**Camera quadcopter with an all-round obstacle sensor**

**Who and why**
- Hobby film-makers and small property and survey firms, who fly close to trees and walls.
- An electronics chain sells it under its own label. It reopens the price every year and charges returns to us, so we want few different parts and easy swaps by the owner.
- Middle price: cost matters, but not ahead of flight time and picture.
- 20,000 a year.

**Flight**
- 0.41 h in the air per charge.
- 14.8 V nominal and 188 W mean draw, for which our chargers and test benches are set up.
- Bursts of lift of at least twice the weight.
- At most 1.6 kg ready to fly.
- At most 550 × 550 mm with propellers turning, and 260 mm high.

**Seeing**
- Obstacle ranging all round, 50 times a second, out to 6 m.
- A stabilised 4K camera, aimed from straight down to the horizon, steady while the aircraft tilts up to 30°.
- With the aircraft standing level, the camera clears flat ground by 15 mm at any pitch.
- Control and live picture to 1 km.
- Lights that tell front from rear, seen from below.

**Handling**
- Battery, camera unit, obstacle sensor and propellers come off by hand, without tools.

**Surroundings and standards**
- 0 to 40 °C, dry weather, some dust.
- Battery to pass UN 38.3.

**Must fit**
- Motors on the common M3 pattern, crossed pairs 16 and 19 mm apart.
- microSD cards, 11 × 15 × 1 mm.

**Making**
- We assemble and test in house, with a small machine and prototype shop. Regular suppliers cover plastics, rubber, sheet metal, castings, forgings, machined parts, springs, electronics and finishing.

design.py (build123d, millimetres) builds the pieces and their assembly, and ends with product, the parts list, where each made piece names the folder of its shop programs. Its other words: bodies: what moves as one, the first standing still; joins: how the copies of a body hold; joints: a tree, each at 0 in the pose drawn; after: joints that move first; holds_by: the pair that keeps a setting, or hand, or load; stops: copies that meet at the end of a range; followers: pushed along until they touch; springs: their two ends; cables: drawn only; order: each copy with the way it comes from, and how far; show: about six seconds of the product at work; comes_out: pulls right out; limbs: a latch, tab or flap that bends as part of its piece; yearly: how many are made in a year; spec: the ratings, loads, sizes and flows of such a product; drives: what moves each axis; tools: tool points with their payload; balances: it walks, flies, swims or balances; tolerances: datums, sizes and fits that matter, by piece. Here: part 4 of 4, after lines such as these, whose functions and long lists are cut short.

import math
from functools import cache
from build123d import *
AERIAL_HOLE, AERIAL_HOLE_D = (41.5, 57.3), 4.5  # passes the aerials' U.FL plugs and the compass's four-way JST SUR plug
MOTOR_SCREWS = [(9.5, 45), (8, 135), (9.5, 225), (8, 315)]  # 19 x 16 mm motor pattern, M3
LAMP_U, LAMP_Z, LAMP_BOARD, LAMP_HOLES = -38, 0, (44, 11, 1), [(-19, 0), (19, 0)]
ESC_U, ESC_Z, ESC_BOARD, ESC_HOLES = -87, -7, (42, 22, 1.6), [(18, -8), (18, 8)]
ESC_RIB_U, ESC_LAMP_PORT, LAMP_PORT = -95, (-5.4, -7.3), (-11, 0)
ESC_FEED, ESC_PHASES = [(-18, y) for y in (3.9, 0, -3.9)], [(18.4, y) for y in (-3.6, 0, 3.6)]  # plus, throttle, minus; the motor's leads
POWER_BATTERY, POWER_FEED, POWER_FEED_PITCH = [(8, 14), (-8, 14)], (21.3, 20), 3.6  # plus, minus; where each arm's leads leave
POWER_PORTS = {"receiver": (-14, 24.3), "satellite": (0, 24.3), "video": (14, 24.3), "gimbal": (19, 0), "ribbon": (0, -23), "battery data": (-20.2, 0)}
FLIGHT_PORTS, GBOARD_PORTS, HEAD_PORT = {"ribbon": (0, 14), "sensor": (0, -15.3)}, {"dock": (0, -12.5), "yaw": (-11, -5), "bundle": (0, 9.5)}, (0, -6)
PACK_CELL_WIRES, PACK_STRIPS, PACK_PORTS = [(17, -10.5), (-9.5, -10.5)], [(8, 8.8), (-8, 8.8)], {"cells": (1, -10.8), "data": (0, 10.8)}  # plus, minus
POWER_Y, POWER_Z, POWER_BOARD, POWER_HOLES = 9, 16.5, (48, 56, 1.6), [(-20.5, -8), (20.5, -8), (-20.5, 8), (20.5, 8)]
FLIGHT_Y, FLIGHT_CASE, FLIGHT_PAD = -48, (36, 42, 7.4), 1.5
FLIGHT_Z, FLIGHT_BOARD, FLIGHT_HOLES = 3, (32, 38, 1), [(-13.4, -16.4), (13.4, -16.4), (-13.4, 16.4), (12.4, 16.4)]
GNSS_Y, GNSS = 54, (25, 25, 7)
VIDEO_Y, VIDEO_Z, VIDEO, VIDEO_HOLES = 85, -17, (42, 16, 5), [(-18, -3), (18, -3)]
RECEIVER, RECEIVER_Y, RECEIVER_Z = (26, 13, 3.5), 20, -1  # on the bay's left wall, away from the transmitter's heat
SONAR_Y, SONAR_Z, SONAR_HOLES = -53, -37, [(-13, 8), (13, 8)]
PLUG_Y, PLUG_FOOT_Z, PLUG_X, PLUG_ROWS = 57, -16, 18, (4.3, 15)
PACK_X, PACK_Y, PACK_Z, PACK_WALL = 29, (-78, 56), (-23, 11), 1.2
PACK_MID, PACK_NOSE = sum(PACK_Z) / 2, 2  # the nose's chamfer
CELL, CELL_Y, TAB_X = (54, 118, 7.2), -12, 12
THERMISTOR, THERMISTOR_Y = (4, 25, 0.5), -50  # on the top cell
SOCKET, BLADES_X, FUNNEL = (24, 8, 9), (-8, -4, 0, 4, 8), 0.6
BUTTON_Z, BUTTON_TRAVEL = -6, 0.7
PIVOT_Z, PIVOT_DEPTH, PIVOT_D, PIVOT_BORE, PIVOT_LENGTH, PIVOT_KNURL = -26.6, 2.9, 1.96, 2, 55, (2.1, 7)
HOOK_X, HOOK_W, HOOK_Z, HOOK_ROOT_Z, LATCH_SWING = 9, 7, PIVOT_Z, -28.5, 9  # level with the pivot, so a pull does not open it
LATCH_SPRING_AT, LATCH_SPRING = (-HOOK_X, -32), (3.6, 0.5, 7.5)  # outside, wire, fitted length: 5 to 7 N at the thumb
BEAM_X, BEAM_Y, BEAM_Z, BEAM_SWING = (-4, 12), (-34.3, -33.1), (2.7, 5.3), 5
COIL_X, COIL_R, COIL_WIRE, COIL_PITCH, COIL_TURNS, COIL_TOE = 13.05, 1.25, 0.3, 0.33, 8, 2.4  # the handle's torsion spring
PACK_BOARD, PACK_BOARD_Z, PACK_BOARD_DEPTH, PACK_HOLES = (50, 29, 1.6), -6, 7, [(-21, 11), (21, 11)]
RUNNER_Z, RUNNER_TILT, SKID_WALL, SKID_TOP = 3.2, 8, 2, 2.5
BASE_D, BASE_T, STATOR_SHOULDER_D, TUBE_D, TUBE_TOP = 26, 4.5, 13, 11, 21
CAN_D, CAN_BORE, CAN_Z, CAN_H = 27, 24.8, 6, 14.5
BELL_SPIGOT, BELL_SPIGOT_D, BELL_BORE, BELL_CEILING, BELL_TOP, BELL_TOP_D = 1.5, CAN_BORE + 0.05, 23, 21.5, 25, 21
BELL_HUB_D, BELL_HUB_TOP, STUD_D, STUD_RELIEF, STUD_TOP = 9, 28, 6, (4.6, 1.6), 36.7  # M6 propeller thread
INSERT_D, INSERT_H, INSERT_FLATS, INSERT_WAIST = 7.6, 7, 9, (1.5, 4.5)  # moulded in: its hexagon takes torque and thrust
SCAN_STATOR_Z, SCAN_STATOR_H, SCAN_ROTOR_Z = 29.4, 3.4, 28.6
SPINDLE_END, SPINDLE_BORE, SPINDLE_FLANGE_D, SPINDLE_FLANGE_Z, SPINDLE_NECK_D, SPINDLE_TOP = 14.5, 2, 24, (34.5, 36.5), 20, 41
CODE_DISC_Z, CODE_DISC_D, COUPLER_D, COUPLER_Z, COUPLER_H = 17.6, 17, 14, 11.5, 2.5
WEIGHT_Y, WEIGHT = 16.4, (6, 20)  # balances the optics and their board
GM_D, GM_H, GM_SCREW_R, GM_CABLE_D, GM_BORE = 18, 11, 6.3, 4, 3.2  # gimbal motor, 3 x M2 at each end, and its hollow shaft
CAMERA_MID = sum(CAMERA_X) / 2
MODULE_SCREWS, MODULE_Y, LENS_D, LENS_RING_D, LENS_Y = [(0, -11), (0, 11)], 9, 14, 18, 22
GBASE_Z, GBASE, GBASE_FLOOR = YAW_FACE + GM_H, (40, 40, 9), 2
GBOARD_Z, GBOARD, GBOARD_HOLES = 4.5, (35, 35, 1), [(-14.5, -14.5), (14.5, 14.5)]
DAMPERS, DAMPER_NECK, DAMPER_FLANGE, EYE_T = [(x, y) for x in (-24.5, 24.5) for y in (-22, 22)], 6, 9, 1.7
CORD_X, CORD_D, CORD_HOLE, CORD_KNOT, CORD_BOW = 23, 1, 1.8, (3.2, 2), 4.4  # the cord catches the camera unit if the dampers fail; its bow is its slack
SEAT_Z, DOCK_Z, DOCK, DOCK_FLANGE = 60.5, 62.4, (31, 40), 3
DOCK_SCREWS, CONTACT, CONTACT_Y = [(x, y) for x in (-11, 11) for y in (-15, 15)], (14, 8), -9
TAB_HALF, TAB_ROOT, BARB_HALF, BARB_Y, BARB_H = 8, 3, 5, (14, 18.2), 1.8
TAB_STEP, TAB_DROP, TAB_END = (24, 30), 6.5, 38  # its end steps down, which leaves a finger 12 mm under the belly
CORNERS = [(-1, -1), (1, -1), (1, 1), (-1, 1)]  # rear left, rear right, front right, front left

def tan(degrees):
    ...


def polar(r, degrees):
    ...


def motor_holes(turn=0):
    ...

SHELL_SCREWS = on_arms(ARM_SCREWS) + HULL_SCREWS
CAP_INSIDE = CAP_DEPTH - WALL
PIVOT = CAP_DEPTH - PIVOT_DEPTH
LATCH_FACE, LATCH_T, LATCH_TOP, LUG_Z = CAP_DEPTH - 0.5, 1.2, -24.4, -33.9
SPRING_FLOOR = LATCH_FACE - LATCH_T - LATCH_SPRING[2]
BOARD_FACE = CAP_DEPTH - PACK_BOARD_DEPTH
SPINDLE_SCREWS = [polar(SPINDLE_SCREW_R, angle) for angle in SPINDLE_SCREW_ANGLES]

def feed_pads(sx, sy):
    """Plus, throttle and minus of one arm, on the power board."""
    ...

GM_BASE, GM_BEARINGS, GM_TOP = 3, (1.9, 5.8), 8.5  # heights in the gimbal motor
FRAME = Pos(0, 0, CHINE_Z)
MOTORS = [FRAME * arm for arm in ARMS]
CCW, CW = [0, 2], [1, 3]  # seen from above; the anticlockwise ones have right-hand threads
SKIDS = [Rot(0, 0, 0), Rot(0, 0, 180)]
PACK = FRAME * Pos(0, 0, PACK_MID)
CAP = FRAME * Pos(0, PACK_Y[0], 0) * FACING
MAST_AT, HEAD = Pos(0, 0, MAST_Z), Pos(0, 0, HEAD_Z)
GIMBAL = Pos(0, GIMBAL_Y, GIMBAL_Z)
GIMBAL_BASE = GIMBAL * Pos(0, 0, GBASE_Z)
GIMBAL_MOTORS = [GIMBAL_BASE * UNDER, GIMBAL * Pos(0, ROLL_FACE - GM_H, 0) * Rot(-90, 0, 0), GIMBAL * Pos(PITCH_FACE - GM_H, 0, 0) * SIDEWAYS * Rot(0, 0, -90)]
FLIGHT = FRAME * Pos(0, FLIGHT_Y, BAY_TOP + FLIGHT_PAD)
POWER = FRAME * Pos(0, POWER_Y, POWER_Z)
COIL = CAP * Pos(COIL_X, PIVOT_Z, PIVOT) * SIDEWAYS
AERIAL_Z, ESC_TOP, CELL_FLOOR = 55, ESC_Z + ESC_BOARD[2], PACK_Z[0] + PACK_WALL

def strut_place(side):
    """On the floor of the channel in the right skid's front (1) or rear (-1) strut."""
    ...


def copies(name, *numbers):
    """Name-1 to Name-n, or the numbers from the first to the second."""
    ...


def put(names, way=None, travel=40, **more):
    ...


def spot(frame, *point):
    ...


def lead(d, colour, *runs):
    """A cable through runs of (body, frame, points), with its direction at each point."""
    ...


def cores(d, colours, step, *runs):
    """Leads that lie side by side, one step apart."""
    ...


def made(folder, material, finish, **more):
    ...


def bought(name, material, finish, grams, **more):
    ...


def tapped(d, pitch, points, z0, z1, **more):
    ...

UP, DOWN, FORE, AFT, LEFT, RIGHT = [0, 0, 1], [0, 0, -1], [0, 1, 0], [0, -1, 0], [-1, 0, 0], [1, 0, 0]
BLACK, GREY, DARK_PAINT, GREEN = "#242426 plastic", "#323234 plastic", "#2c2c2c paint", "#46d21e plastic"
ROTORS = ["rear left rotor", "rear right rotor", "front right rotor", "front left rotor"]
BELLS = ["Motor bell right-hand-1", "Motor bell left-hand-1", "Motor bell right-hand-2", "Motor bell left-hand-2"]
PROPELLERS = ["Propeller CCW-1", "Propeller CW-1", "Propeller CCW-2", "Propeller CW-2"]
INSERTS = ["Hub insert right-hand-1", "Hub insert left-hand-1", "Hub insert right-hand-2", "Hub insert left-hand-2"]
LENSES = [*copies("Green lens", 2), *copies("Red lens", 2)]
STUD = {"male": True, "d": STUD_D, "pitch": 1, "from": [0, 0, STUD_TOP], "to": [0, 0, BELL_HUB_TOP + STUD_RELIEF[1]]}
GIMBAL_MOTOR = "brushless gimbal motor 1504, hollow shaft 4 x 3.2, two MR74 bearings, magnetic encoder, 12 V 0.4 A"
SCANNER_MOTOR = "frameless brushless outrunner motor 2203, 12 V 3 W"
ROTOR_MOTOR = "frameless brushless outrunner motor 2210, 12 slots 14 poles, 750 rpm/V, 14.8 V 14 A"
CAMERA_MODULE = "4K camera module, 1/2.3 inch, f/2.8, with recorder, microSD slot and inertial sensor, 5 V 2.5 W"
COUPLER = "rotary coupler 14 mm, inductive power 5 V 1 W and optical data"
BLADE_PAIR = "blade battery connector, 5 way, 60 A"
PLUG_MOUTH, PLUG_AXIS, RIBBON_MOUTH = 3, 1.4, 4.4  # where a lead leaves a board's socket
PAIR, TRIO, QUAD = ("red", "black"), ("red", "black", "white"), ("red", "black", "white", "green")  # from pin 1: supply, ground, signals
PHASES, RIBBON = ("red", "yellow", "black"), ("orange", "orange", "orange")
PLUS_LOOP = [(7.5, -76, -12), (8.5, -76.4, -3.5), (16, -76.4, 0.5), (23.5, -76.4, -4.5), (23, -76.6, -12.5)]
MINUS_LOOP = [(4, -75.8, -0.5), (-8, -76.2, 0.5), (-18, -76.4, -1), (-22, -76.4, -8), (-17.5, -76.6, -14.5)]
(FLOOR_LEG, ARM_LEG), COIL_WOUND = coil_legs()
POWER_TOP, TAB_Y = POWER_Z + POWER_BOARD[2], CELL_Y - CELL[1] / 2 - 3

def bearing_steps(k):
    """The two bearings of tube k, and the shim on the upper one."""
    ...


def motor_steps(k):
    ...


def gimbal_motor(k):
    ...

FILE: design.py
def arm_leads(k):
    (sx, sy), arm = CORNERS[k], MOTORS[k]
    over_bay = lambda x, y, dy: [(x, POWER_Y + y, POWER_TOP + 1.1), (sx * 27, (POWER_Y + y + sy * 46 + dy) / 2, 17.2), (sx * 34, sy * 47 + dy, 12), (sx * 38.5, sy * 52 + dy, 4)]
    feeds = [lead(d, colour, ("frame", FRAME, over_bay(*start, sx * side * 3)), ("frame", arm, [(ESC_U + u, v, ESC_TOP + 1.1)]))
             for (d, colour, side), start, (u, v) in zip(((2, "red", 1), (1.2, "white", 0), (2, "black", -1)), feed_pads(sx, sy), ESC_FEED)]
    phases = [lead(1.5, colour, ("frame", arm, [(ESC_U + u, v, ESC_TOP + 0.8), (-63.5, 2.4 * s, 1.4), (-55, 1.8 * s, 4.9), (-35, 1.6 * s, 4.9), (-19, 1.6 * s, 3.7), (-13, 1.6 * s, 3.2), (-9.6, 1.6 * s, 5.8)]))
              for colour, s, (u, v) in zip(PHASES, (-1, 0, 1), ESC_PHASES)]
    u, v = ESC_U + ESC_LAMP_PORT[0], ESC_LAMP_PORT[1] - PLUG_MOUTH
    lamp = [(u, v, ESC_TOP + PLUG_AXIS), (u + 2.5, v - 3, -3), (u + 10, v - 3, -0.5), (-72, -13, 1), (-66.5, -8.6, 2.2), (-61, -5.4, 2.6), (-56.5, -3.4, 2.8), (LAMP_U + LAMP_PORT[0] - PLUG_MOUTH, 0, LAMP_Z + LAMP_BOARD[2] + PLUG_AXIS)]
    return [*feeds, *phases, *cores(0.7, PAIR, (0, 0, 0.7), ("frame", arm, lamp))]


def power_port(name, dx, dy):
    """The mouth of a plug on the power board, which opens along (dx, dy)."""
    x, y = POWER_PORTS[name]
    return x + dx * PLUG_MOUTH, POWER_Y + y + dy * PLUG_MOUTH, POWER_TOP + PLUG_AXIS


def pack_port(x, y, off):
    """A point that stands off the inner face of the battery's board."""
    return x, PACK_Y[0] - BOARD_FACE + PACK_BOARD[2] + off, PACK_BOARD_Z + y


def cell_tab(k, side):
    """The end of a tab of cell k, counted from the bottom."""
    return side * TAB_X, TAB_Y, CELL_FLOOR + (k + 0.5) * CELL[2]


def cell_joint(k):
    """The welded tabs of cells k and k + 1, and their tap to the monitor. The cells lie face up and face down in turn, so they join left, right, left.
    The bottom cell is the pack's plus end, so its joint goes to the plug's last pin."""
    side, (port_x, port_y) = (-1, 1)[k % 2], PACK_PORTS["cells"]
    low, high = cell_tab(k, side), cell_tab(k + 1, side)
    fold, mouth = (low[0], TAB_Y - 0.8, (low[2] + high[2]) / 2), pack_port(port_x - 2 + k, port_y - PLUG_MOUTH, PLUG_AXIS)
    return [lead(0.3, "grey", ("battery", FRAME, [low, fold, high])), lead(0.8, "white", ("battery", FRAME, [fold, (side * 5, -75.5, -16.5), (mouth[0], -76.8, -20.6), mouth]))]


def pack_strip(d, colour, start):
    """From the battery's board over the cells, between the foam pads, to the socket."""
    x = start[0]
    return lead(d, colour, ("battery", FRAME, [start, (x, -77.5, 8.4), (x, -74, 8.8), (x, -71, 8.4), (x, 42.5, 8.4), (x, 45.5, 8.4), (x, 47.8, 6), (x, 48.2, 1), (x, 49, PACK_MID + 3)]))


def up_the_strut(side, start):
    x, y = AERIAL_HOLE
    return [(strut_place(side) * Pos(0, start, 1.2)).position, *[(u, side * v, z) for u, v, z in ((58, 61.5, 76), (53, 59.5, 86), (46, y + 1, 97.5), (x, y, 106), (x, y, 114))]]


def aerial_lead(s):
    """The right aerial serves the video transmitter, the left one the receiver."""
    video = [(40.5, 58, -17), (36, 67, -13), (29, 77, -12), (15.6, VIDEO_Y + 2, VIDEO_Z + 3.5)]
    receiver = [(-39.5, -55, -15), (-34, -42, -10), (-33, -20, -8), (-32.9, -2, -3), (-33, RECEIVER_Y - RECEIVER[0] / 2 + 2, RECEIVER_Z)]
    return lead(1.1, "black", ("frame", SKIDS[s], up_the_strut(1, 12)), ("frame", FRAME, (video, receiver)[s]))

def gimbal_lead(d, stages):
    """From the driver board through the hollow shafts, as far as the roll motor (1), the pitch motor (2) or the camera (3)."""
    yaw = [(0, 0, 38), (0.2, -0.3, 34.4), (1.6, -2.2, 33.3), (3.6, -6, 33), (2.6, -13, 32.2), (0, -27, 31.4), (0, -32.2, 24), (0, -36.2, 18), (0, -38, 14), (0, -39.1, 10), (0, -39.3, 5)]
    roll = [(0, -30, 0), (-0.3, -26.5, 0), (-2.2, -25.5, -0.2), (-5, -25.5, -0.4), (-12, -25.5, 0), (-16.5, -21, 0), (-22.5, -13, 0), (-23.6, -8, 0)]
    runs = [("frame", GIMBAL, [(0, GBOARD_PORTS["bundle"][1] - 2, GBASE_Z + GBOARD_Z - 0.9), (0, 3, GBASE_Z + 3.6), (0, 0.4, GBASE_Z + 2.6), (0, 0, GBASE_Z - 3)]), ("yaw link", GIMBAL, yaw)]
    if stages > 1:
        runs += [("yaw link", GIMBAL, [(0, -39.3, 2.6), (0, -36.9, 0)]), ("roll link", GIMBAL, roll)]
    if stages > 2:
        runs += [("roll link", GIMBAL, [(-23.7, -2.6, 0), (-21.3, 0, 0)]), ("camera", GIMBAL, [(-14, 0, 0), (-8, 0, 0), (CAMERA_MID - 11.2, 0, 0)])]
    return cores(d, PAIR, (d * 0.6,) * 3, *runs)


def camera_cord():
    """From the knot over the gimbal's seat to the knot under its base, with slack between them."""
    top, bottom, (knot_d, knot_h) = SEAT_Z + EYE_T + 0.1, GBASE_Z - 0.1, CORD_KNOT
    cord = [(CORD_X, 0, top), (CORD_X, 0, top - 2.5), (CORD_X + 2.4, 0, top - 4), (CORD_X + CORD_BOW, 0, (top + bottom) / 2),
            (CORD_X + 2.4, 0, bottom + 4), (CORD_X, 0, bottom + 2.5), (CORD_X, 0, bottom)]
    knots = [[(CORD_X, 0, z), (CORD_X, 0, z + h)] for z, h in ((top, knot_h), (bottom, -knot_h))]
    return [lead(d, "black", ("frame", GIMBAL, points)) for d, points in ((CORD_D, cord), *[(knot_d, knot) for knot in knots])]


product = {
    "name": "Camera quadcopter drone with a rotating obstacle scanner",
    "yearly": 20000,
    "balances": True,
    "pieces": {
        "Lower shell": made("lower_shell", "PC-ABS", BLACK),
        "Upper shell": made("upper_shell", "PC-ABS", GREY),
        "Green lens": made("arm_lens", "PC", GREEN),
        "Red lens": made("arm_lens", "PC", "#f0281e plastic"),
        "Skid": made("skid", "PA6-GF30", BLACK),
        "Foot pad": made("foot_pad", "rubber EPDM", "black rubber"),
        "Battery bay": made("battery_bay", "PC-ABS V0", BLACK),
        "Flight controller case": made("flight_case", "PC-ABS", BLACK),
        "Flight controller lid": made("flight_lid", "PC-ABS", BLACK),
        **{name: made(name.lower().replace(" ", "_"), "FR4", "green plastic") for name in
           ("Power board", "Flight controller board", "Speed controller board", "Lamp board", "Battery board", "Gimbal board", "Head board")},
        "Motor base": made("motor_base", "aluminium 6061-T6", "black anodised", threads=tapped(3, 0.5, [polar(*s) for s in MOTOR_SCREWS], 0, BASE_T)),
        "Motor bell right-hand": made("motor_bell_right", "aluminium 6061-T6", "aluminium", threads=[STUD]),
        "Motor bell left-hand": made("motor_bell_left", "aluminium 6061-T6", "aluminium", threads=[{**STUD, "left": True}]),
        "Flux ring": made("flux_ring", "mild steel S235", "#101010 paint"),
        "Motor shaft": made("motor_shaft", "stainless steel 420", "stainless steel"),
        "Propeller CCW": made("propeller_ccw", "PA6-GF30", GREY),
        "Propeller CW": made("propeller_cw", "PA6-GF30", GREY),
        "Hub cap": made("hub_cap", "PA6-GF30", BLACK),
        "Battery tray": made("battery_tray", "PC-ABS V0", BLACK),
        "Battery lid": made("battery_lid", "PC-ABS V0", BLACK),
        "Battery cap": made("battery_cap", "PC-ABS V0", GREY),
        "Vent grille": made("vent_grille", "aluminium 5052-H32", "black anodised"),
        "Gauge window": made("gauge_window", "PC", GREEN),
        "Power button": made("power_button", "PC", GREEN),
        "Battery handle": made("battery_handle", "PA6-GF30", BLACK),
        "Battery latch": made("battery_latch", "acetal (POM)", BLACK),
        "Latch pin": made("latch_pin", "bolt steel 23MnB4", "blackened steel"),
        "Latch spring": made("latch_spring", "stainless steel 304", "stainless steel"),
        "Handle spring": made("handle_spring", "stainless steel 304", "stainless steel"),
        "Mast rear": made("mast_rear", "PC-ABS", BLACK),
        "Mast front": made("mast_front", "PC-ABS", BLACK),
        "Mast catch": made("mast_catch", "acetal (POM)", BLACK),
        "Scanner hub": made("scanner_hub", "aluminium 6061-T6", "aluminium"),
        "Scanner spindle": made("scanner_spindle", "aluminium 7075-T6", "black anodised", threads=tapped(2, 0.4, SPINDLE_SCREWS, SPINDLE_TOP, SPINDLE_FLANGE_Z[0])),
        "Head base": made("head_base", "PC", BLACK),
        "Head cover": made("head_cover", "PC", GREY),
        "Head bezel": made("head_bezel", "PC", BLACK),
        "Side lamp": made("side_lamp", "PC", GREEN),
        "Gimbal dock": made("gimbal_dock", "PC-ABS", BLACK),
        "Gimbal seat": made("gimbal_seat", "PC-ABS", BLACK),
        "Gimbal base": made("gimbal_base", "aluminium A380", DARK_PAINT),
        "Gimbal cover": made("gimbal_cover", "PC-ABS", BLACK),
        "Yaw arm": made("yaw_arm", "aluminium A380", DARK_PAINT),
        "Roll housing": made("roll_housing", "aluminium A380", DARK_PAINT),
        "Roll cover": made("roll_cover", "PC-ABS", BLACK),
        "Roll cap": made("roll_cap", "aluminium 6061-T6", "aluminium"),
        "Roll arm": made("roll_arm", "aluminium A380", DARK_PAINT),
        "Pitch housing": made("pitch_housing", "aluminium A380", DARK_PAINT),
        "Camera case": made("camera_case", "aluminium A380", "#4a4a4c paint"),
        "Camera back": made("camera_back", "aluminium A380", DARK_PAINT),
        **{f"{use} screw": {"bought": "TAPPING 2x6", "finish": "blackened steel"} for use in
           ("Shell", "Lamp", "Controller", "Bay", "Plug", "Power board", "Flight controller", "Transmitter", "Sensor", "Battery board", "Catch", "Head", "Head board", "Dock")},
        # The M2 and M3 machine screws come with a nylon locking patch, against the rotors' shaking.
        **{f"{use} screw": {"bought": "ISO7045 M2x4", "finish": "blackened steel"} for use in ("Stator", "Rotor", "Roll cover", "Camera", "Module")},
        **{f"{use} screw": {"bought": "ISO7045 M2x6", "finish": "blackened steel"} for use in ("Spindle", "Gimbal cover", "Pitch stator", "Pitch rotor", "Neck", "Roll arm")},
        "Mast screw": {"bought": "TAPPING 2x8", "finish": "blackened steel"},
        "Skid screw": {"bought": "TAPPING 2.6x8", "finish": "blackened steel"},
        "Motor screw": {"bought": "ISO7045 M3x6", "finish": "blackened steel"},
        "Bearing outer ring": {"bought": "BEARING 684"},
        "Bearing inner ring": {"bought": "BEARING 684"},
        "E-clip": {"bought": "DIN6799 3.2"},
        "Balance weight": {"bought": f"ISO2338 {WEIGHT[0]}x{WEIGHT[1]}"},
        "Shim": bought("shim washer 4 x 5.5 x 0.5", "phosphor bronze", "brass", 0.05),
        "Motor stator": bought(ROTOR_MOTOR, "copper", "copper", 24),
        "Motor magnets": bought(ROTOR_MOTOR, "steel", "nickel", 7.5),
        "Hub insert right-hand": bought("hexagon mould-in insert M6 x 7, right hand", "brass", "brass", 1.6, threads=tapped(STUD_D, 1, [(0, 0)], 0, INSERT_H)),
        "Hub insert left-hand": bought("hexagon mould-in insert M6 x 7, left hand", "brass", "brass", 1.6, threads=tapped(STUD_D, 1, [(0, 0)], 0, INSERT_H, left=True)),
        "Cell": bought("lithium polymer pouch cell 3.7 V 5.3 Ah 19.6 Wh, 15 C", "aluminium", "aluminium", 104),
        "Cell pad": bought("self-adhesive foam strip 12 x 110 x 4, squeezed to 2.8", "foam", "dark grey foam", 0.5),
        "Cell thermistor": bought("film thermistor, NTC 10k, 25 x 4 x 0.5", "PET", "#b46e28 plastic", 0.1),
        "Battery socket": bought(f"socket of a {BLADE_PAIR}", "PBT-GF30", BLACK, 5),
        "Battery plug": bought(f"plug of a {BLADE_PAIR}", "PBT-GF30", BLACK, 7),
        **{name: bought("tactile switch KSC7, 6.2 x 6.2 x 4.3, soft actuator, 1 mm travel, 3 N, spring return", "PBT-GF30", BLACK, grams) for name, grams in (("Power switch", 0.2), ("Switch plunger", 0.02))},
        "Mast socket": bought("keyed board socket, 10 way, 1 A", "PBT-GF30", BLACK, 0.6),
        "Mast plug": bought("keyed panel plug, 10 way, 1 A", "PBT-GF30", BLACK, 1.5),
        "Thermal pad": bought("self-adhesive thermal pad 10 x 19 x 2, 3 W/mK", "silicone", "#8c9cb4 rubber", 0.9),
        "Heat sink": bought("finned heat sink 16 x 20 x 12", "aluminium", "aluminium", 3.6),
        "Transmitter pad": bought("self-adhesive thermal pad 28 x 14 x 1, 3 W/mK", "silicone", "#8c9cb4 rubber", 0.9),
        "Transmitter heat sink": bought("finned heat sink 14 x 28 x 15", "aluminium", "aluminium", 5),  # with the module's own skin 13 K/W in still air: 33 K
        "Damping pad": bought("double-sided damping foam tape 1.5 mm", "foam", "dark grey foam", 0.5),
        "Antenna shield": bought("self-adhesive copper shielding foil", "copper", "copper", 1.5),
        "Satellite module": bought("GPS and GLONASS module with ceramic patch antenna and compass port, 5 V 0.3 W", "ceramic", "#c8b496 plastic", 15),
        "Compass": bought("three-axis compass module, 3.3 V 0.01 W", "FR4", BLACK, 0.4),  # down a strut, away from the battery's leads
        "Video transmitter": bought("720p video transmitter module, 2.4 GHz, 5 V 2.5 W", "FR4", "nickel", 12),
        "Radio receiver": bought("radio control receiver module, 5.8 GHz, 5 V 0.3 W", "FR4", "nickel", 3),
        "Aerial": bought("self-adhesive flexible dipole antenna, 2.4 and 5.8 GHz", "FR4", "#b46e28 plastic", 0.6),
        "Downward sensor": bought("optical flow camera and sonar module, 5 V 0.6 W", "FR4", BLACK, 12),
        "Scanner stator": bought(SCANNER_MOTOR, "copper", "copper", 8),
        "Scanner rotor": bought(SCANNER_MOTOR, "steel", "steel", 7),
        "Encoder disc": bought("slotted encoder disc 17 mm, 16 less 1 slots, hub with a D-bore", "stainless steel", "stainless steel", 0.8),
        "Encoder switch": bought("slotted optical switch, 5 V", "PC", BLACK, 0.4),
        "Coupler stator": bought(f"fixed half of a {COUPLER}", "ferrite", "#404040 plastic", 1.6),
        "Coupler rotor": bought(f"turning half of a {COUPLER}", "ferrite", "#404040 plastic", 1.6),
        "Receiver lens barrel": bought("time-of-flight receiver lens, 14 mm barrel, 850 nm", "aluminium", "#141414 paint", 2.5),
        "Receiver lens glass": bought("time-of-flight receiver lens, 14 mm barrel, 850 nm", "glass", "#1d4846 plastic", 1.5),
        "Emitter window": bought("infrared LED collimator lens 7.6 mm", "PC", "#0c0c0e plastic", 0.3),
        "Light seal": bought("self-adhesive black foam washer 14 x 10 x 5", "foam", "black foam", 0.05),
        "Dock contacts": bought("pad connector, 12 way, 1.5 A", "PBT-GF30", BLACK, 0.8),
        "Seat contacts": bought("spring finger connector, 12 way, 1.5 A, 1 mm stroke", "PBT-GF30", BLACK, 0.8),
        "Cable grommet": bought("cable grommet for a 4.5 mm hole", "silicone", "black rubber", 0.02),
        "Damper": bought("gimbal damping ball, 50 g", "silicone", "#303030 rubber", 0.8),
        "Gimbal motor stator": bought(GIMBAL_MOTOR, "aluminium", DARK_PAINT, 7.5, threads=tapped(2, 0.4, motor_holes(90), 0, GM_BASE)),
        "Gimbal motor rotor": bought(GIMBAL_MOTOR, "steel", "#181818 paint", 6.5, threads=tapped(2, 0.4, motor_holes(90), GM_H, GM_TOP)),
        "Gimbal motor bearing": bought(GIMBAL_MOTOR, "steel", "steel", 0.4),
        "Camera module": bought(CAMERA_MODULE, "FR4", "#141414 plastic", 24),
        "Camera lens": bought(CAMERA_MODULE, "glass", "clear", 0.4),
        "Camera plug": bought("blanking plug 17 mm", "rubber", "black rubber", 0.6),  # the door of the memory card
    },
    "bodies": {
        "frame": ["Lower shell-1"],
        **{name: [BELLS[k], PROPELLERS[k], INSERTS[k], *[f"{piece}-{k + 1}" for piece in ("Flux ring", "Motor magnets", "Motor shaft", "Hub cap", "E-clip")],
                  *copies("Bearing inner ring", 2 * k + 1, 2 * k + 2), *copies("Shim", 2 * k + 1, 2 * k + 2)] for k, name in enumerate(ROTORS)},
        "scanner head": ["Scanner spindle-1", "Scanner rotor-1", "Encoder disc-1", "Coupler rotor-1", "E-clip-5", *copies("Bearing inner ring", 9, 10), *copies("Shim", 9, 10),
                         "Head base-1", "Head cover-1", "Head bezel-1", "Head board-1", "Balance weight-1", "Receiver lens barrel-1", "Receiver lens glass-1", "Light seal-1", *copies("Emitter window", 4),
                         *copies("Side lamp", 2), *copies("Spindle screw", 3), *copies("Head screw", 3), *copies("Head board screw", 2)],
        "yaw link": ["Gimbal motor rotor-1", "Yaw arm-1", "Cable grommet-2", *copies("Rotor screw", 3), "Roll housing-1", *copies("Neck screw", 2), "Roll cover-1", "Roll cover screw-1", "Roll cap-1",
                     "Gimbal motor stator-2", *copies("Gimbal motor bearing", 3, 4), *copies("Stator screw", 4, 6)],
        "roll link": ["Gimbal motor rotor-2", "Roll arm-1", "Cable grommet-3", *copies("Rotor screw", 4, 6), *copies("Roll arm screw", 2), "Pitch housing-1", "Gimbal motor stator-3",
                      *copies("Gimbal motor bearing", 5, 6), *copies("Pitch stator screw", 3)],
        "camera": ["Gimbal motor rotor-3", "Camera case-1", "Cable grommet-4", "Camera back-1", "Camera module-1", "Camera lens-1", "Camera plug-1", *copies("Pitch rotor screw", 3),
                   *copies("Camera screw", 4), *copies("Module screw", 2)],
        "battery": ["Battery tray-1", "Battery lid-1", *copies("Cell", 4), *copies("Cell pad", 2), "Cell thermistor-1", "Battery socket-1", "Battery cap-1", "Vent grille-1", "Gauge window-1", "Battery board-1",
                    "Power switch-1", *copies("Battery board screw", 2), "Latch pin-1", "Latch spring-1", "Handle spring-1"],
        "power button": ["Power button-1", "Switch plunger-1"],
        "battery handle": ["Battery handle-1"],
        "battery latch": ["Battery latch-1"],
    },
    # The welds are ultrasonic. The dampers are pulled through their eyes
    "joins": [
        *[[name, "Lower shell-1", "weld"] for name in LENSES],
        *[[f"Foot pad-{k + 1}", f"Skid-{k // 2 + 1}", "glue"] for k in range(4)], *[[f"Aerial-{k}", f"Skid-{k}", "glue"] for k in (1, 2)], ["Compass-1", "Skid-2", "glue"],
        ["Mast socket-1", "Power board-1", "solder"], ["Damping pad-1", "Battery bay-1", "glue"], ["Flight controller case-1", "Damping pad-1", "glue"],
        ["Antenna shield-1", "Battery bay-1", "glue"], ["Satellite module-1", "Antenna shield-1", "glue"],
        ["Radio receiver-1", "Battery bay-1", "glue"], ["Transmitter pad-1", "Video transmitter-1", "glue"], ["Transmitter heat sink-1", "Transmitter pad-1", "glue"],
        *[join for k in range(1, 5) for join in (
            [f"Motor stator-{k}", f"Motor base-{k}", "glue"], [f"Motor shaft-{k}", BELLS[k - 1], "press"], [f"Flux ring-{k}", BELLS[k - 1], "press"], [f"Motor magnets-{k}", f"Flux ring-{k}", "glue"],
            [PROPELLERS[k - 1], INSERTS[k - 1], "overmould"], [f"Hub cap-{k}", PROPELLERS[k - 1], "weld"],
            [f"Thermal pad-{k}", f"Speed controller board-{k}", "glue"], [f"Heat sink-{k}", f"Thermal pad-{k}", "glue"])],
        *[[f"Bearing outer ring-{k + 1}", f"Motor base-{k // 2 + 1}" if k < 8 else "Scanner hub-1", "press"] for k in range(10)],
        # A weak retaining compound keeps the inner rings from creeping on their journals; the clip carries the thrust.
        *[[f"Bearing inner ring-{k + 1}", f"Motor shaft-{k // 2 + 1}" if k < 8 else "Scanner spindle-1", "glue"] for k in range(10)],
        ["Battery lid-1", "Battery tray-1", "weld"], ["Battery cap-1", "Battery tray-1", "weld"], ["Battery cap-1", "Battery lid-1", "weld"], ["Cell-1", "Battery tray-1", "glue"],
        *[[f"Cell-{k + 1}", f"Cell-{k}", "glue"] for k in (1, 2, 3)], *[[name, "Cell-4", "glue"] for name in (*copies("Cell pad", 2), "Cell thermistor-1")],
        ["Vent grille-1", "Battery cap-1", "glue"], ["Gauge window-1", "Battery cap-1", "weld"],
        ["Power switch-1", "Battery board-1", "solder"], ["Latch pin-1", "Battery cap-1", "press"],
        ["Mast catch-1", "Upper shell-1", "snap"],  # pressing the panel 3 degrees about its root frees the barb
        ["Scanner stator-1", "Scanner hub-1", "glue"], ["Scanner rotor-1", "Scanner spindle-1", "glue"], ["Encoder disc-1", "Scanner spindle-1", "glue"],
        ["Coupler rotor-1", "Scanner spindle-1", "glue"], ["Coupler stator-1", "Mast front-1", "glue"], ["Encoder switch-1", "Mast front-1", "glue"],
        ["Balance weight-1", "Head base-1", "glue"], *[[f"Side lamp-{k}", "Head base-1", "glue"] for k in (1, 2)], ["Receiver lens barrel-1", "Head bezel-1", "glue"],
        ["Receiver lens glass-1", "Receiver lens barrel-1", "glue"], ["Light seal-1", "Receiver lens barrel-1", "glue"],
        *[[name, "Head bezel-1", "glue"] for name in copies("Emitter window", 4)],
        ["Dock contacts-1", "Gimbal dock-1", "glue"], ["Seat contacts-1", "Gimbal seat-1", "glue"], ["Gimbal seat-1", "Gimbal dock-1", "snap"],
        *[[name, plate, "snap"] for name in copies("Damper", 4) for plate in ("Gimbal seat-1", "Gimbal base-1")],
        *[[name, casting, "press"] for name, casting in zip(copies("Cable grommet", 4), ("Gimbal base-1", "Yaw arm-1", "Roll arm-1", "Camera case-1"))],
        ["Roll cap-1", "Roll housing-1", "glue"], ["Camera plug-1", "Camera case-1", "snap"],
    ],
    "joints": [
        *[{"name": name, "type": "hinge", "on": "frame", "moves": name, "at": spot(MOTORS[k], 0, 0, CAN_Z + CAN_H / 2), "axis": UP if k in CCW else DOWN} for k, name in enumerate(ROTORS)],
        {"name": "scanner", "type": "hinge", "on": "frame", "moves": "scanner head", "at": spot(MAST_AT, 0, 0, SCAN_STATOR_Z), "axis": UP},
        # The gimbal's ranges are the controller's; its cast stops lie at 35 (yaw), 45 (roll), and -146 and 87 (pitch).
        # The pilot aims the camera from -90 to 10; the rest of the pitch range cancels 35 degrees of the aircraft's tilt each way.
        {"name": "gimbal yaw", "type": "hinge", "on": "frame", "moves": "yaw link", "at": spot(GIMBAL_MOTORS[0], 0, 0, 5), "axis": UP, "range": [-30, 30]},
        {"name": "gimbal roll", "type": "hinge", "on": "yaw link", "moves": "roll link", "at": spot(GIMBAL_MOTORS[1], 0, 0, 5), "axis": FORE, "range": [-40, 40]},
        {"name": "gimbal pitch", "type": "hinge", "on": "roll link", "moves": "camera", "at": spot(GIMBAL_MOTORS[2], 0, 0, 5), "axis": RIGHT, "range": [-125, 45]},
        {"name": "battery", "type": "slide", "on": "frame", "moves": "battery", "at": spot(PACK, 0, 0, 0), "axis": AFT, "range": [0, 150], "comes_out": True, "after": {"battery latch": LATCH_SWING}},
        {"name": "battery latch", "type": "hinge", "on": "battery", "moves": "battery latch", "at": spot(CAP, 0, PIVOT_Z, PIVOT), "axis": RIGHT, "range": [0, LATCH_SWING]},
        {"name": "power button", "type": "slide", "on": "battery", "moves": "power button", "at": spot(CAP, 0, BUTTON_Z, CAP_INSIDE), "axis": FORE, "range": [0, BUTTON_TRAVEL]},
        # The handle springs out as the latch opens, and clicks shut by hand.
        {"name": "battery handle", "type": "hinge", "on": "battery", "moves": "battery handle", "at": spot(CAP, 0, PIVOT_Z, PIVOT), "axis": LEFT, "range": [0, 100],
         "after": {"battery latch": LATCH_SWING}, "holds_by": ["Battery handle-1", "Battery cap-1"]},
    ],
    "stops": [{"joint": "battery", "at": 0, "between": ["Battery socket-1", "Battery plug-1"]},
              {"joint": "power button", "at": 0, "between": ["Power button-1", "Battery cap-1"]}, {"joint": "power button", "at": BUTTON_TRAVEL, "between": ["Switch plunger-1", "Power switch-1"]},
              *[{"joint": "battery latch", "at": angle, "between": ["Battery latch-1", "Battery cap-1"]} for angle in (0, LATCH_SWING)]],
    "limbs": [{"name": "gimbal tab", "of": "Gimbal seat-1", "box": [[-TAB_HALF - 0.5, TAB_ROOT, -TAB_DROP - 1], [TAB_HALF + 0.5, TAB_END + 1, 4]],
               "at": spot(GIMBAL, 0, TAB_ROOT, SEAT_Z + EYE_T / 2), "axis": LEFT, "range": [0, 6.8]},
              {"name": "handle catch", "of": "Battery cap-1", "box": [[BEAM_X[0] - 0.3, BEAM_Y[0] - 0.3, BEAM_Z[0] - 0.3], [BEAM_X[1] - 0.1, BEAM_Y[1] + 0.3, BEAM_Z[1] + 0.3]],
               "at": spot(CAP, BEAM_X[1], sum(BEAM_Y) / 2, sum(BEAM_Z) / 2), "axis": FORE, "range": [0, BEAM_SWING]}],
    "followers": [{"joint": "handle catch", "between": ["handle catch", "Battery latch-1"], "toward": -1}],
    "springs": [{"copy": "Latch spring-1", "from": ["battery", spot(CAP, *LATCH_SPRING_AT, SPRING_FLOOR)], "to": ["battery latch", spot(CAP, *LATCH_SPRING_AT, LATCH_FACE - LATCH_T)]},
                {"copy": "Handle spring-1", "from": ["battery", spot(COIL, *FLOOR_LEG[1])], "to": ["battery handle", spot(COIL, *(ARM_LEG[1] + Vector(0, 0, COIL_TOE)))]}],
    # Each propeller lifts 3.5 N at 5,400 rpm and 0.055 N m in hover, and 10 N at 9,000 rpm and 0.15 N m.
    "drives": [
        *[{"joint": name, "by": [f"Motor stator-{k + 1}", f"Motor magnets-{k + 1}"], "rated": 0.12, "peak": 0.18, "speed": 54000} for k, name in enumerate(ROTORS)],
        {"joint": "scanner", "by": ["Scanner stator-1", "Scanner rotor-1"], "rated": 0.008, "peak": 0.02, "speed": 18000},
        *[{"joint": f"gimbal {name}", "by": gimbal_motor(k + 1)[:2], "rated": 0.02, "peak": 0.04, "speed": 200} for k, name in enumerate(("yaw", "roll", "pitch"))],
    ],
    "tools": [{"on": "Camera module-1", "at": spot(GIMBAL, CAMERA_MID, LENS_Y - 1, 0), "payload_kg": 0}],  # it carries nothing but its own camera
    # Rails
    #   14.8 V, 13 A in hover, 26 A lasting, 51 A for seconds: four cells in series > battery board (60 A fuse, switches, protection) > copper strips 10 x 0.3 > blade connector > 14 AWG > power board
    #   5 V, 2 A: step-down converter on the power board, for the flight controller, radios, sensors and scanner head; another on the gimbal board, for the camera
    #   3.3 V, 0.3 A: a regulator on each board that has a processor
    # Loads
    #   rotor motors, 14 A peak each: one speed controller in each arm, fed by 18 AWG and a throttle lead, three 20 AWG phases; sensorless, no brake
    #   arm lamps, 30 mA: a 0.5 A fuse and a switch on the arm's speed controller
    #   scanner motor, 0.3 A: bridge on the power board, through the mast plug; its encoder switch and the head's coupler share that plug
    #   gimbal motors, 0.4 A each, their encoders and the camera: gimbal board, fed through a 1.1 A resettable fuse on the power board, a ribbon and the dock's contacts;
    #     17 cores of 0.39 fill a quarter of the shafts' bores, and their flat plugs thread through end-on before each motor is screwed down
    #   satellite module, receiver, video transmitter, the battery's data (cut off in the pack while it is off): plugs on the power board, whose ribbon goes to the flight controller
    #   downward sensor: plug on the flight controller; compass: plug on the satellite module; aerials: one to the receiver, one to the video transmitter
    #   There is no stop button: a stick command disarms the motors, and the battery's button cuts the rail.
    # Motors, speed controllers, battery plug and power board are soldered into one loom on the bench, and run there for their sense of turning, before they are laid into the shell.
    # The pack's leads and strips are soldered to its board before that goes into the cap; their loops let the tabs be welded with the cap aside, and the lid goes on last.
    "cables": [
        *[lead(3, colour, ("frame", FRAME, [(x, PLUG_Y + SOCKET[1], PACK_MID), (s * 12, 74.5, 1), (s * 17, 74.5, 12.5), (s * 19, 63, 16.6), (s * 17, 50, 19.5), (s * 10, 39, 23), (x, 31, 22.5),
                                            (x, POWER_Y + y, POWER_TOP + 1.6)])) for colour, s, (x, y) in zip(("red", "black"), (1, -1), POWER_BATTERY)],
        *cores(0.8, ("green", "white"), (0, 0.6, 0.6), ("frame", FRAME, [(0, PLUG_Y + SOCKET[1], PACK_MID), (-3, 72, -3), (-12, 73.5, 9), (-23, 68, 15), (-28, 50, 14.8), (-29, 25, 15), (-27.5, 12.5, 18.3), power_port("battery data", -1, 0)])),
        *[cable for k in range(4) for cable in arm_leads(k)],
        *cores(0.3, RIBBON, (4, 0, 0), ("frame", FLIGHT, [(0, FLIGHT_PORTS["ribbon"][1] + RIBBON_MOUTH, FLIGHT_Z + FLIGHT_BOARD[2] + 1), (0, FLIGHT_CASE[1] / 2, 5.8), (0, FLIGHT_CASE[1] / 2 + 3, 8.4), (0, FLIGHT_CASE[1] / 2 + 6, 5.6)]),
               ("frame", POWER, [(0, POWER_PORTS["ribbon"][1] - RIBBON_MOUTH, POWER_BOARD[2] + 1)])),
        *cores(0.8, QUAD, (-1, 0, 0), ("frame", FRAME, [(0, GNSS_Y - GNSS[1] / 2 - 0.2, 15.5), (0, 39, 18), power_port("satellite", 0, 1)])),
        *cores(0.8, QUAD, (-1, 0, 0), ("frame", FRAME, [(10, VIDEO_Y - 7.2, VIDEO_Z + 3), (15, 75, -10), (20, 74, -3), (24, 71, 11), (25, 60, 15), (21, 45, 17), (15, 39.5, 19.2), power_port("video", 0, 1)])),
        *cores(0.8, TRIO, (0, 0.6, 0.6), ("frame", FRAME, [(-32.9, RECEIVER_Y + RECEIVER[0] / 2 - 2, RECEIVER_Z), (-33.2, 36.5, 4), (-33, 39, 12), (-28, 41, 17), (-19, 42, 18.6), (-15, 39.8, 19.3), power_port("receiver", 0, 1)])),
        *cores(0.5, QUAD, (0.35, 0.35, 0.15), ("frame", FLIGHT, [(0, FLIGHT_PORTS["sensor"][1] - PLUG_MOUTH, FLIGHT_Z + FLIGHT_BOARD[2] + PLUG_AXIS), (-2, -23, 5)]),
               ("frame", FRAME, [(-12, -72.5, 17), (-22, -70.5, 15.5), (-28.5, -63, 15), (-33, -55, 10), (-33, -38, -4), (-32.8, -33, -17), (-30.5, -33, -23.2), (-25, -33, -24.8), (-18, -35, -29), (-9.6, -44, SONAR_Z + 2.2)])),
        *cores(0.3, RIBBON, (0, 1, 0), ("frame", GIMBAL, [(0, CONTACT_Y, DOCK_Z + 3.1)]), ("frame", FRAME, [(1, 22, -26.5), (6, 22, -24.4), (27, 22, -24.4), (32.3, 22, -19), (33, 21, -5), (32.8, 13, 9), (31.6, 10, 14)]),
               ("frame", POWER, [(28, 0, -1), (POWER_PORTS["gimbal"][0] + RIBBON_MOUTH, 0, -1)])),
        *cores(0.3, RIBBON, (1.5, 0, 0), ("frame", GIMBAL, [(0, CONTACT_Y - 2, SEAT_Z - 0.8)]),
               ("frame", GIMBAL_BASE, [(0, -12, 10), (0, -13.4, 8.6), (0, -16.5, 8.5), (0, -17.9, 7.5), (0, GBOARD_PORTS["dock"][1] - RIBBON_MOUTH, GBOARD_Z + GBOARD[2] + 1)])),
        *cores(0.4, PAIR, (0.3, -0.3, 0), ("frame", GIMBAL_BASE, [(GBOARD_PORTS["yaw"][0] + 2, GBOARD_PORTS["yaw"][1], GBOARD_Z - 0.9), (-4, -3, 3.5), (-0.8, -0.6, 2.9), (-0.5, -0.4, 0.6), (-1.4, -1.4, -1)])),
        *gimbal_lead(0.6, 1), *gimbal_lead(0.6, 2), *gimbal_lead(0.7, 3),
        *camera_cord(),  # no lead, but a braided polyester cord with its two knots
        *cores(0.6, PHASES, (0.65, 0, 0), ("frame", MAST_AT, [(0, -2.2, -2.7), (0, -4.5, 5), (0, -10, 13), (0, -10.8, 18), (0, -10.4, 22), (0, -9, SCAN_STATOR_Z - 0.9)])),
        *cores(0.5, TRIO, (0.55, 0, 0), ("frame", MAST_AT, [(-0.9, 2.2, -2.7), (-0.9, 3.2, 5), (-0.9, 4.5, COUPLER_Z - 0.1)])),
        *cores(0.5, TRIO, (0.55, 0, 0), ("frame", MAST_AT, [(0.9, 2.2, -2.7), (0.9, 5, 5), (0.9, 8.6, COUPLER_Z - 0.1)])),
        *cores(0.5, TRIO, (0.55, 0, 0), ("scanner head", MAST_AT, [(0, 0, SPINDLE_END), (0, 0, 30), (0, 0, SPINDLE_TOP + 2)]),
               ("scanner head", HEAD, [(0, 0.2, -2), (0, -3.4, 1.8), (0, -6.9, -1.4), (0, -7.1, HEAD_PORT[1] + 2)])),
        *[lead(3, colour, ("battery", FRAME, [cell_tab(k, 1), *way, pack_port(*pad, 1.5)]))
          for (colour, k, way), pad in zip((("red", 0, PLUS_LOOP), ("black", 3, MINUS_LOOP)), PACK_CELL_WIRES)],
        *cores(0.4, ("black", "black"), (1, 0, 0), ("battery", FRAME, [(0, THERMISTOR_Y - THERMISTOR[1] / 2, 7.3), (0, -70.5, 7.4), (0.5, -72.6, 4), (2, -73.4, -12), (2.5, -75, -19.6), (2.5, -77, -20.8),
                                                                     pack_port(PACK_PORTS["cells"][0] + 1.5, PACK_PORTS["cells"][1] - PLUG_MOUTH, PLUG_AXIS)])),
        *[cable for k in range(3) for cable in cell_joint(k)],
        *[pack_strip(0.3, "orange", pack_port(x, y + 3, 0.2)) for x, y in PACK_STRIPS],
        *[pack_strip(0.6, colour, pack_port(x, PACK_PORTS["data"][1] + PLUG_MOUTH, PLUG_AXIS)) for colour, x in (("white", -0.5), ("green", 0.5))],
        *[aerial_lead(s) for s in (0, 1)],
        *cores(0.5, QUAD, (0, 0.5, 0), ("frame", Rot(0, 0, 0), [(-x, -y, z) for x, y, z in up_the_strut(-1, 6)]),
               ("frame", FRAME, [(-40, 58, -16), (-35, 58, -5), (-33.5, 57, 10), (-29, 56, 16.4), (-20, 55, 15), (-GNSS[0] / 2 - 0.2, GNSS_Y, 15.5)])),
    ],
    "order": [
        *[group for k in range(1, 5) for group in motor_steps(k)],
        {"group": "spindle", "steps": [put("Scanner spindle-1"), put("Scanner rotor-1", DOWN)]},
        {"group": "optics", "steps": [put("Head bezel-1"), put(["Receiver lens barrel-1", "Receiver lens glass-1"], AFT), put(copies("Emitter window", 4), AFT), put("Light seal-1", FORE), put("Head board-1", FORE),
                                      put(copies("Head board screw", 2), FORE)]},
        {"group": "scanner", "steps": [put("Scanner hub-1"), *bearing_steps(5), put("Scanner stator-1", UP), put("@spindle", UP), put("Shim-9", DOWN, 10), put("E-clip-5", LEFT, 20),
                                       put("Encoder disc-1", DOWN), put("Coupler rotor-1", DOWN), put("Head base-1", UP), put(copies("Spindle screw", 3), UP), put("Balance weight-1", UP),
                                       put(copies("Side lamp", 2), UP), put("@optics", UP), put("Head cover-1", UP), put(copies("Head screw", 3), DOWN)]},
        {"group": "mast back", "steps": [put("Mast rear-1"), put("Mast catch-1", FORE, 60), put("Catch screw-1", FORE)]},
        {"group": "mast", "steps": [put("Mast front-1"), put("Encoder switch-1", AFT), put("Coupler stator-1", AFT), put("Mast plug-1", AFT), put("@scanner", AFT, 70), put("@mast back", AFT, 50),
                                    put(copies("Mast screw", 4), FORE)]},
        {"group": "camera", "steps": [put("Camera case-1"), put(gimbal_motor(3), LEFT), put(copies("Pitch rotor screw", 3), RIGHT, 50), put("Cable grommet-4", RIGHT, 50), put(["Camera module-1", "Camera lens-1"], AFT),
                                      put(copies("Module screw", 2), AFT), put("Camera back-1", AFT), put(copies("Camera screw", 4), AFT), put("Camera plug-1", RIGHT, 10),
                                      put("Pitch housing-1", LEFT), put(copies("Pitch stator screw", 3), LEFT)]},
        {"group": "roll stage", "steps": [put("Roll arm-1"), put("Cable grommet-3", FORE, 10), put(gimbal_motor(2), AFT), put(copies("Rotor screw", 4, 6), FORE), put("Roll housing-1", AFT), put(copies("Stator screw", 4, 6), AFT),
                                          put("Roll cap-1", AFT), put("Roll cover-1", UP), put("Roll cover screw-1", FORE), put("@camera", FORE, 60), put(copies("Roll arm screw", 2), AFT)]},
        {"group": "seat", "steps": [put("Gimbal seat-1"), put("Seat contacts-1", DOWN)]},
        {"group": "gimbal", "steps": [put("Yaw arm-1"), put("Cable grommet-2", DOWN, 10), put(gimbal_motor(1), UP), put(copies("Rotor screw", 3), DOWN),
                                      put("Gimbal base-1", UP), put("Cable grommet-1", UP), put(copies("Stator screw", 3), UP),
                                      put("Gimbal board-1", UP), put("Gimbal cover-1", UP), put(copies("Gimbal cover screw", 2), UP), put("@roll stage", DOWN, 60), put(copies("Neck screw", 2), AFT),
                                      put(copies("Damper", 4), UP, 20), put("@seat", UP, 20)]},
        {"group": "battery board", "steps": [put("Battery board-1"), put(["Power switch-1", "Switch plunger-1"], AFT)]},
        {"group": "battery cap", "steps": [put("Battery cap-1"), put("Vent grille-1", AFT), put("Gauge window-1", FORE), put("Power button-1", FORE), put("@battery board", FORE),
                                           put(copies("Battery board screw", 2), FORE), put("Latch spring-1", AFT),
                                           put("Handle spring-1", AFT), put("Battery handle-1", AFT), put("Battery latch-1", AFT), put("Latch pin-1", RIGHT, 70)]},
        {"group": "battery", "steps": [put("Battery tray-1"), *[put(name, UP) for name in copies("Cell", 4)], put([*copies("Cell pad", 2), "Cell thermistor-1"], UP), put("@battery cap", AFT),
                                       put("Battery socket-1", UP), put("Battery lid-1", UP)]},
        {"group": "flight controller", "steps": [put("Flight controller case-1"), put("Flight controller board-1", UP), put("Flight controller lid-1", UP), put(copies("Flight controller screw", 4), DOWN)]},
        {"group": "bay", "steps": [put("Battery bay-1"), put("Radio receiver-1", LEFT)]},
        {"group": "power board", "steps": [put("Power board-1"), put("Mast socket-1", UP)]},
        {"group": "dock", "steps": [put("Gimbal dock-1"), put("Dock contacts-1", UP)]},
        *[{"group": f"skid {k}", "steps": [put(f"Skid-{k}"), put(copies("Foot pad", 2 * k - 1, 2 * k), [-s, 0, -tan(RUNNER_TILT)], 15), put([f"Aerial-{k}", *["Compass-1"] * (s < 0)], [-s, 0, 0], 20)]} for k, s in ((1, 1), (2, -1))],
        put("Lower shell-1"), put(LENSES, UP), put(copies("Lamp board", 4), UP), put(copies("Lamp screw", 8), UP),
        put("Downward sensor-1", UP, 60), put(copies("Sensor screw", 2), UP, 60), put("@dock", DOWN), put(copies("Dock screw", 4), UP),
        put("@skid 1", DOWN), put("@skid 2", DOWN), put(copies("Skid screw", 8), DOWN),
        *[put(f"@motor {k}", UP) for k in range(1, 5)], put(copies("Motor screw", 16), DOWN),
        put(copies("Speed controller board", 4), UP), put(copies("Controller screw", 8), UP), put(copies("Thermal pad", 4), UP), put(copies("Heat sink", 4), UP),
        put("Battery plug-1", UP), put(copies("Plug screw", 4), UP), put("Video transmitter-1", UP), put(copies("Transmitter screw", 2), UP), put("Transmitter pad-1", UP), put("Transmitter heat sink-1", UP),
        put("@bay", UP), put(copies("Bay screw", 4), UP), put("@power board", UP), put(copies("Power board screw", 4), UP),
        put("Damping pad-1", UP), put("@flight controller", UP), put("Antenna shield-1", UP), put("Satellite module-1", UP),
        put("Upper shell-1", UP, 60), put(copies("Shell screw", len(SHELL_SCREWS)), DOWN),
        put("@gimbal", FORE, 120), put("@mast", UP), *[put(f"@propeller {k}", UP, 20) for k in range(1, 5)], put("@battery", AFT, 160),
    ],
    "show": [
        {"move": {"scanner": 360, "gimbal pitch": 35}, "seconds": 1},
        {"move": {**{name: 720 for name in ROTORS}, "scanner": 720, "gimbal pitch": -90}, "seconds": 1.5, "steady": True},
        {"move": {**{name: 1800 for name in ROTORS}, "scanner": 1080, "gimbal pitch": -20, "gimbal yaw": 30, "gimbal roll": 25}, "seconds": 1.3, "steady": True},
        {"move": {**{name: 2880 for name in ROTORS}, "scanner": 1440, "gimbal yaw": -30, "gimbal roll": -25}, "seconds": 1.3, "steady": True},
        {"move": {**{name: 3600 for name in ROTORS}, "scanner": 1800, "gimbal pitch": 0, "gimbal yaw": 0, "gimbal roll": 0}, "seconds": 1, "steady": True},
    ],
    # The flux ring carries the motor's torque on a short spigot, so both are held close.
    "tolerances": {"Flux ring": {"features": [{"at": [CAN_BORE / 2, 0, CAN_H - 0.6], "size": [-0.007, 0.007]}]},
                   **{name: {"features": [{"at": [BELL_SPIGOT_D / 2, 0, CAN_Z + CAN_H - 0.6], "size": [-0.007, 0.007]}]} for name in ("Motor bell right-hand", "Motor bell left-hand")}},
    "spec": {"grams": 1400, "volts": 14.8, "watts": 188, "run_hours": 0.41},
}
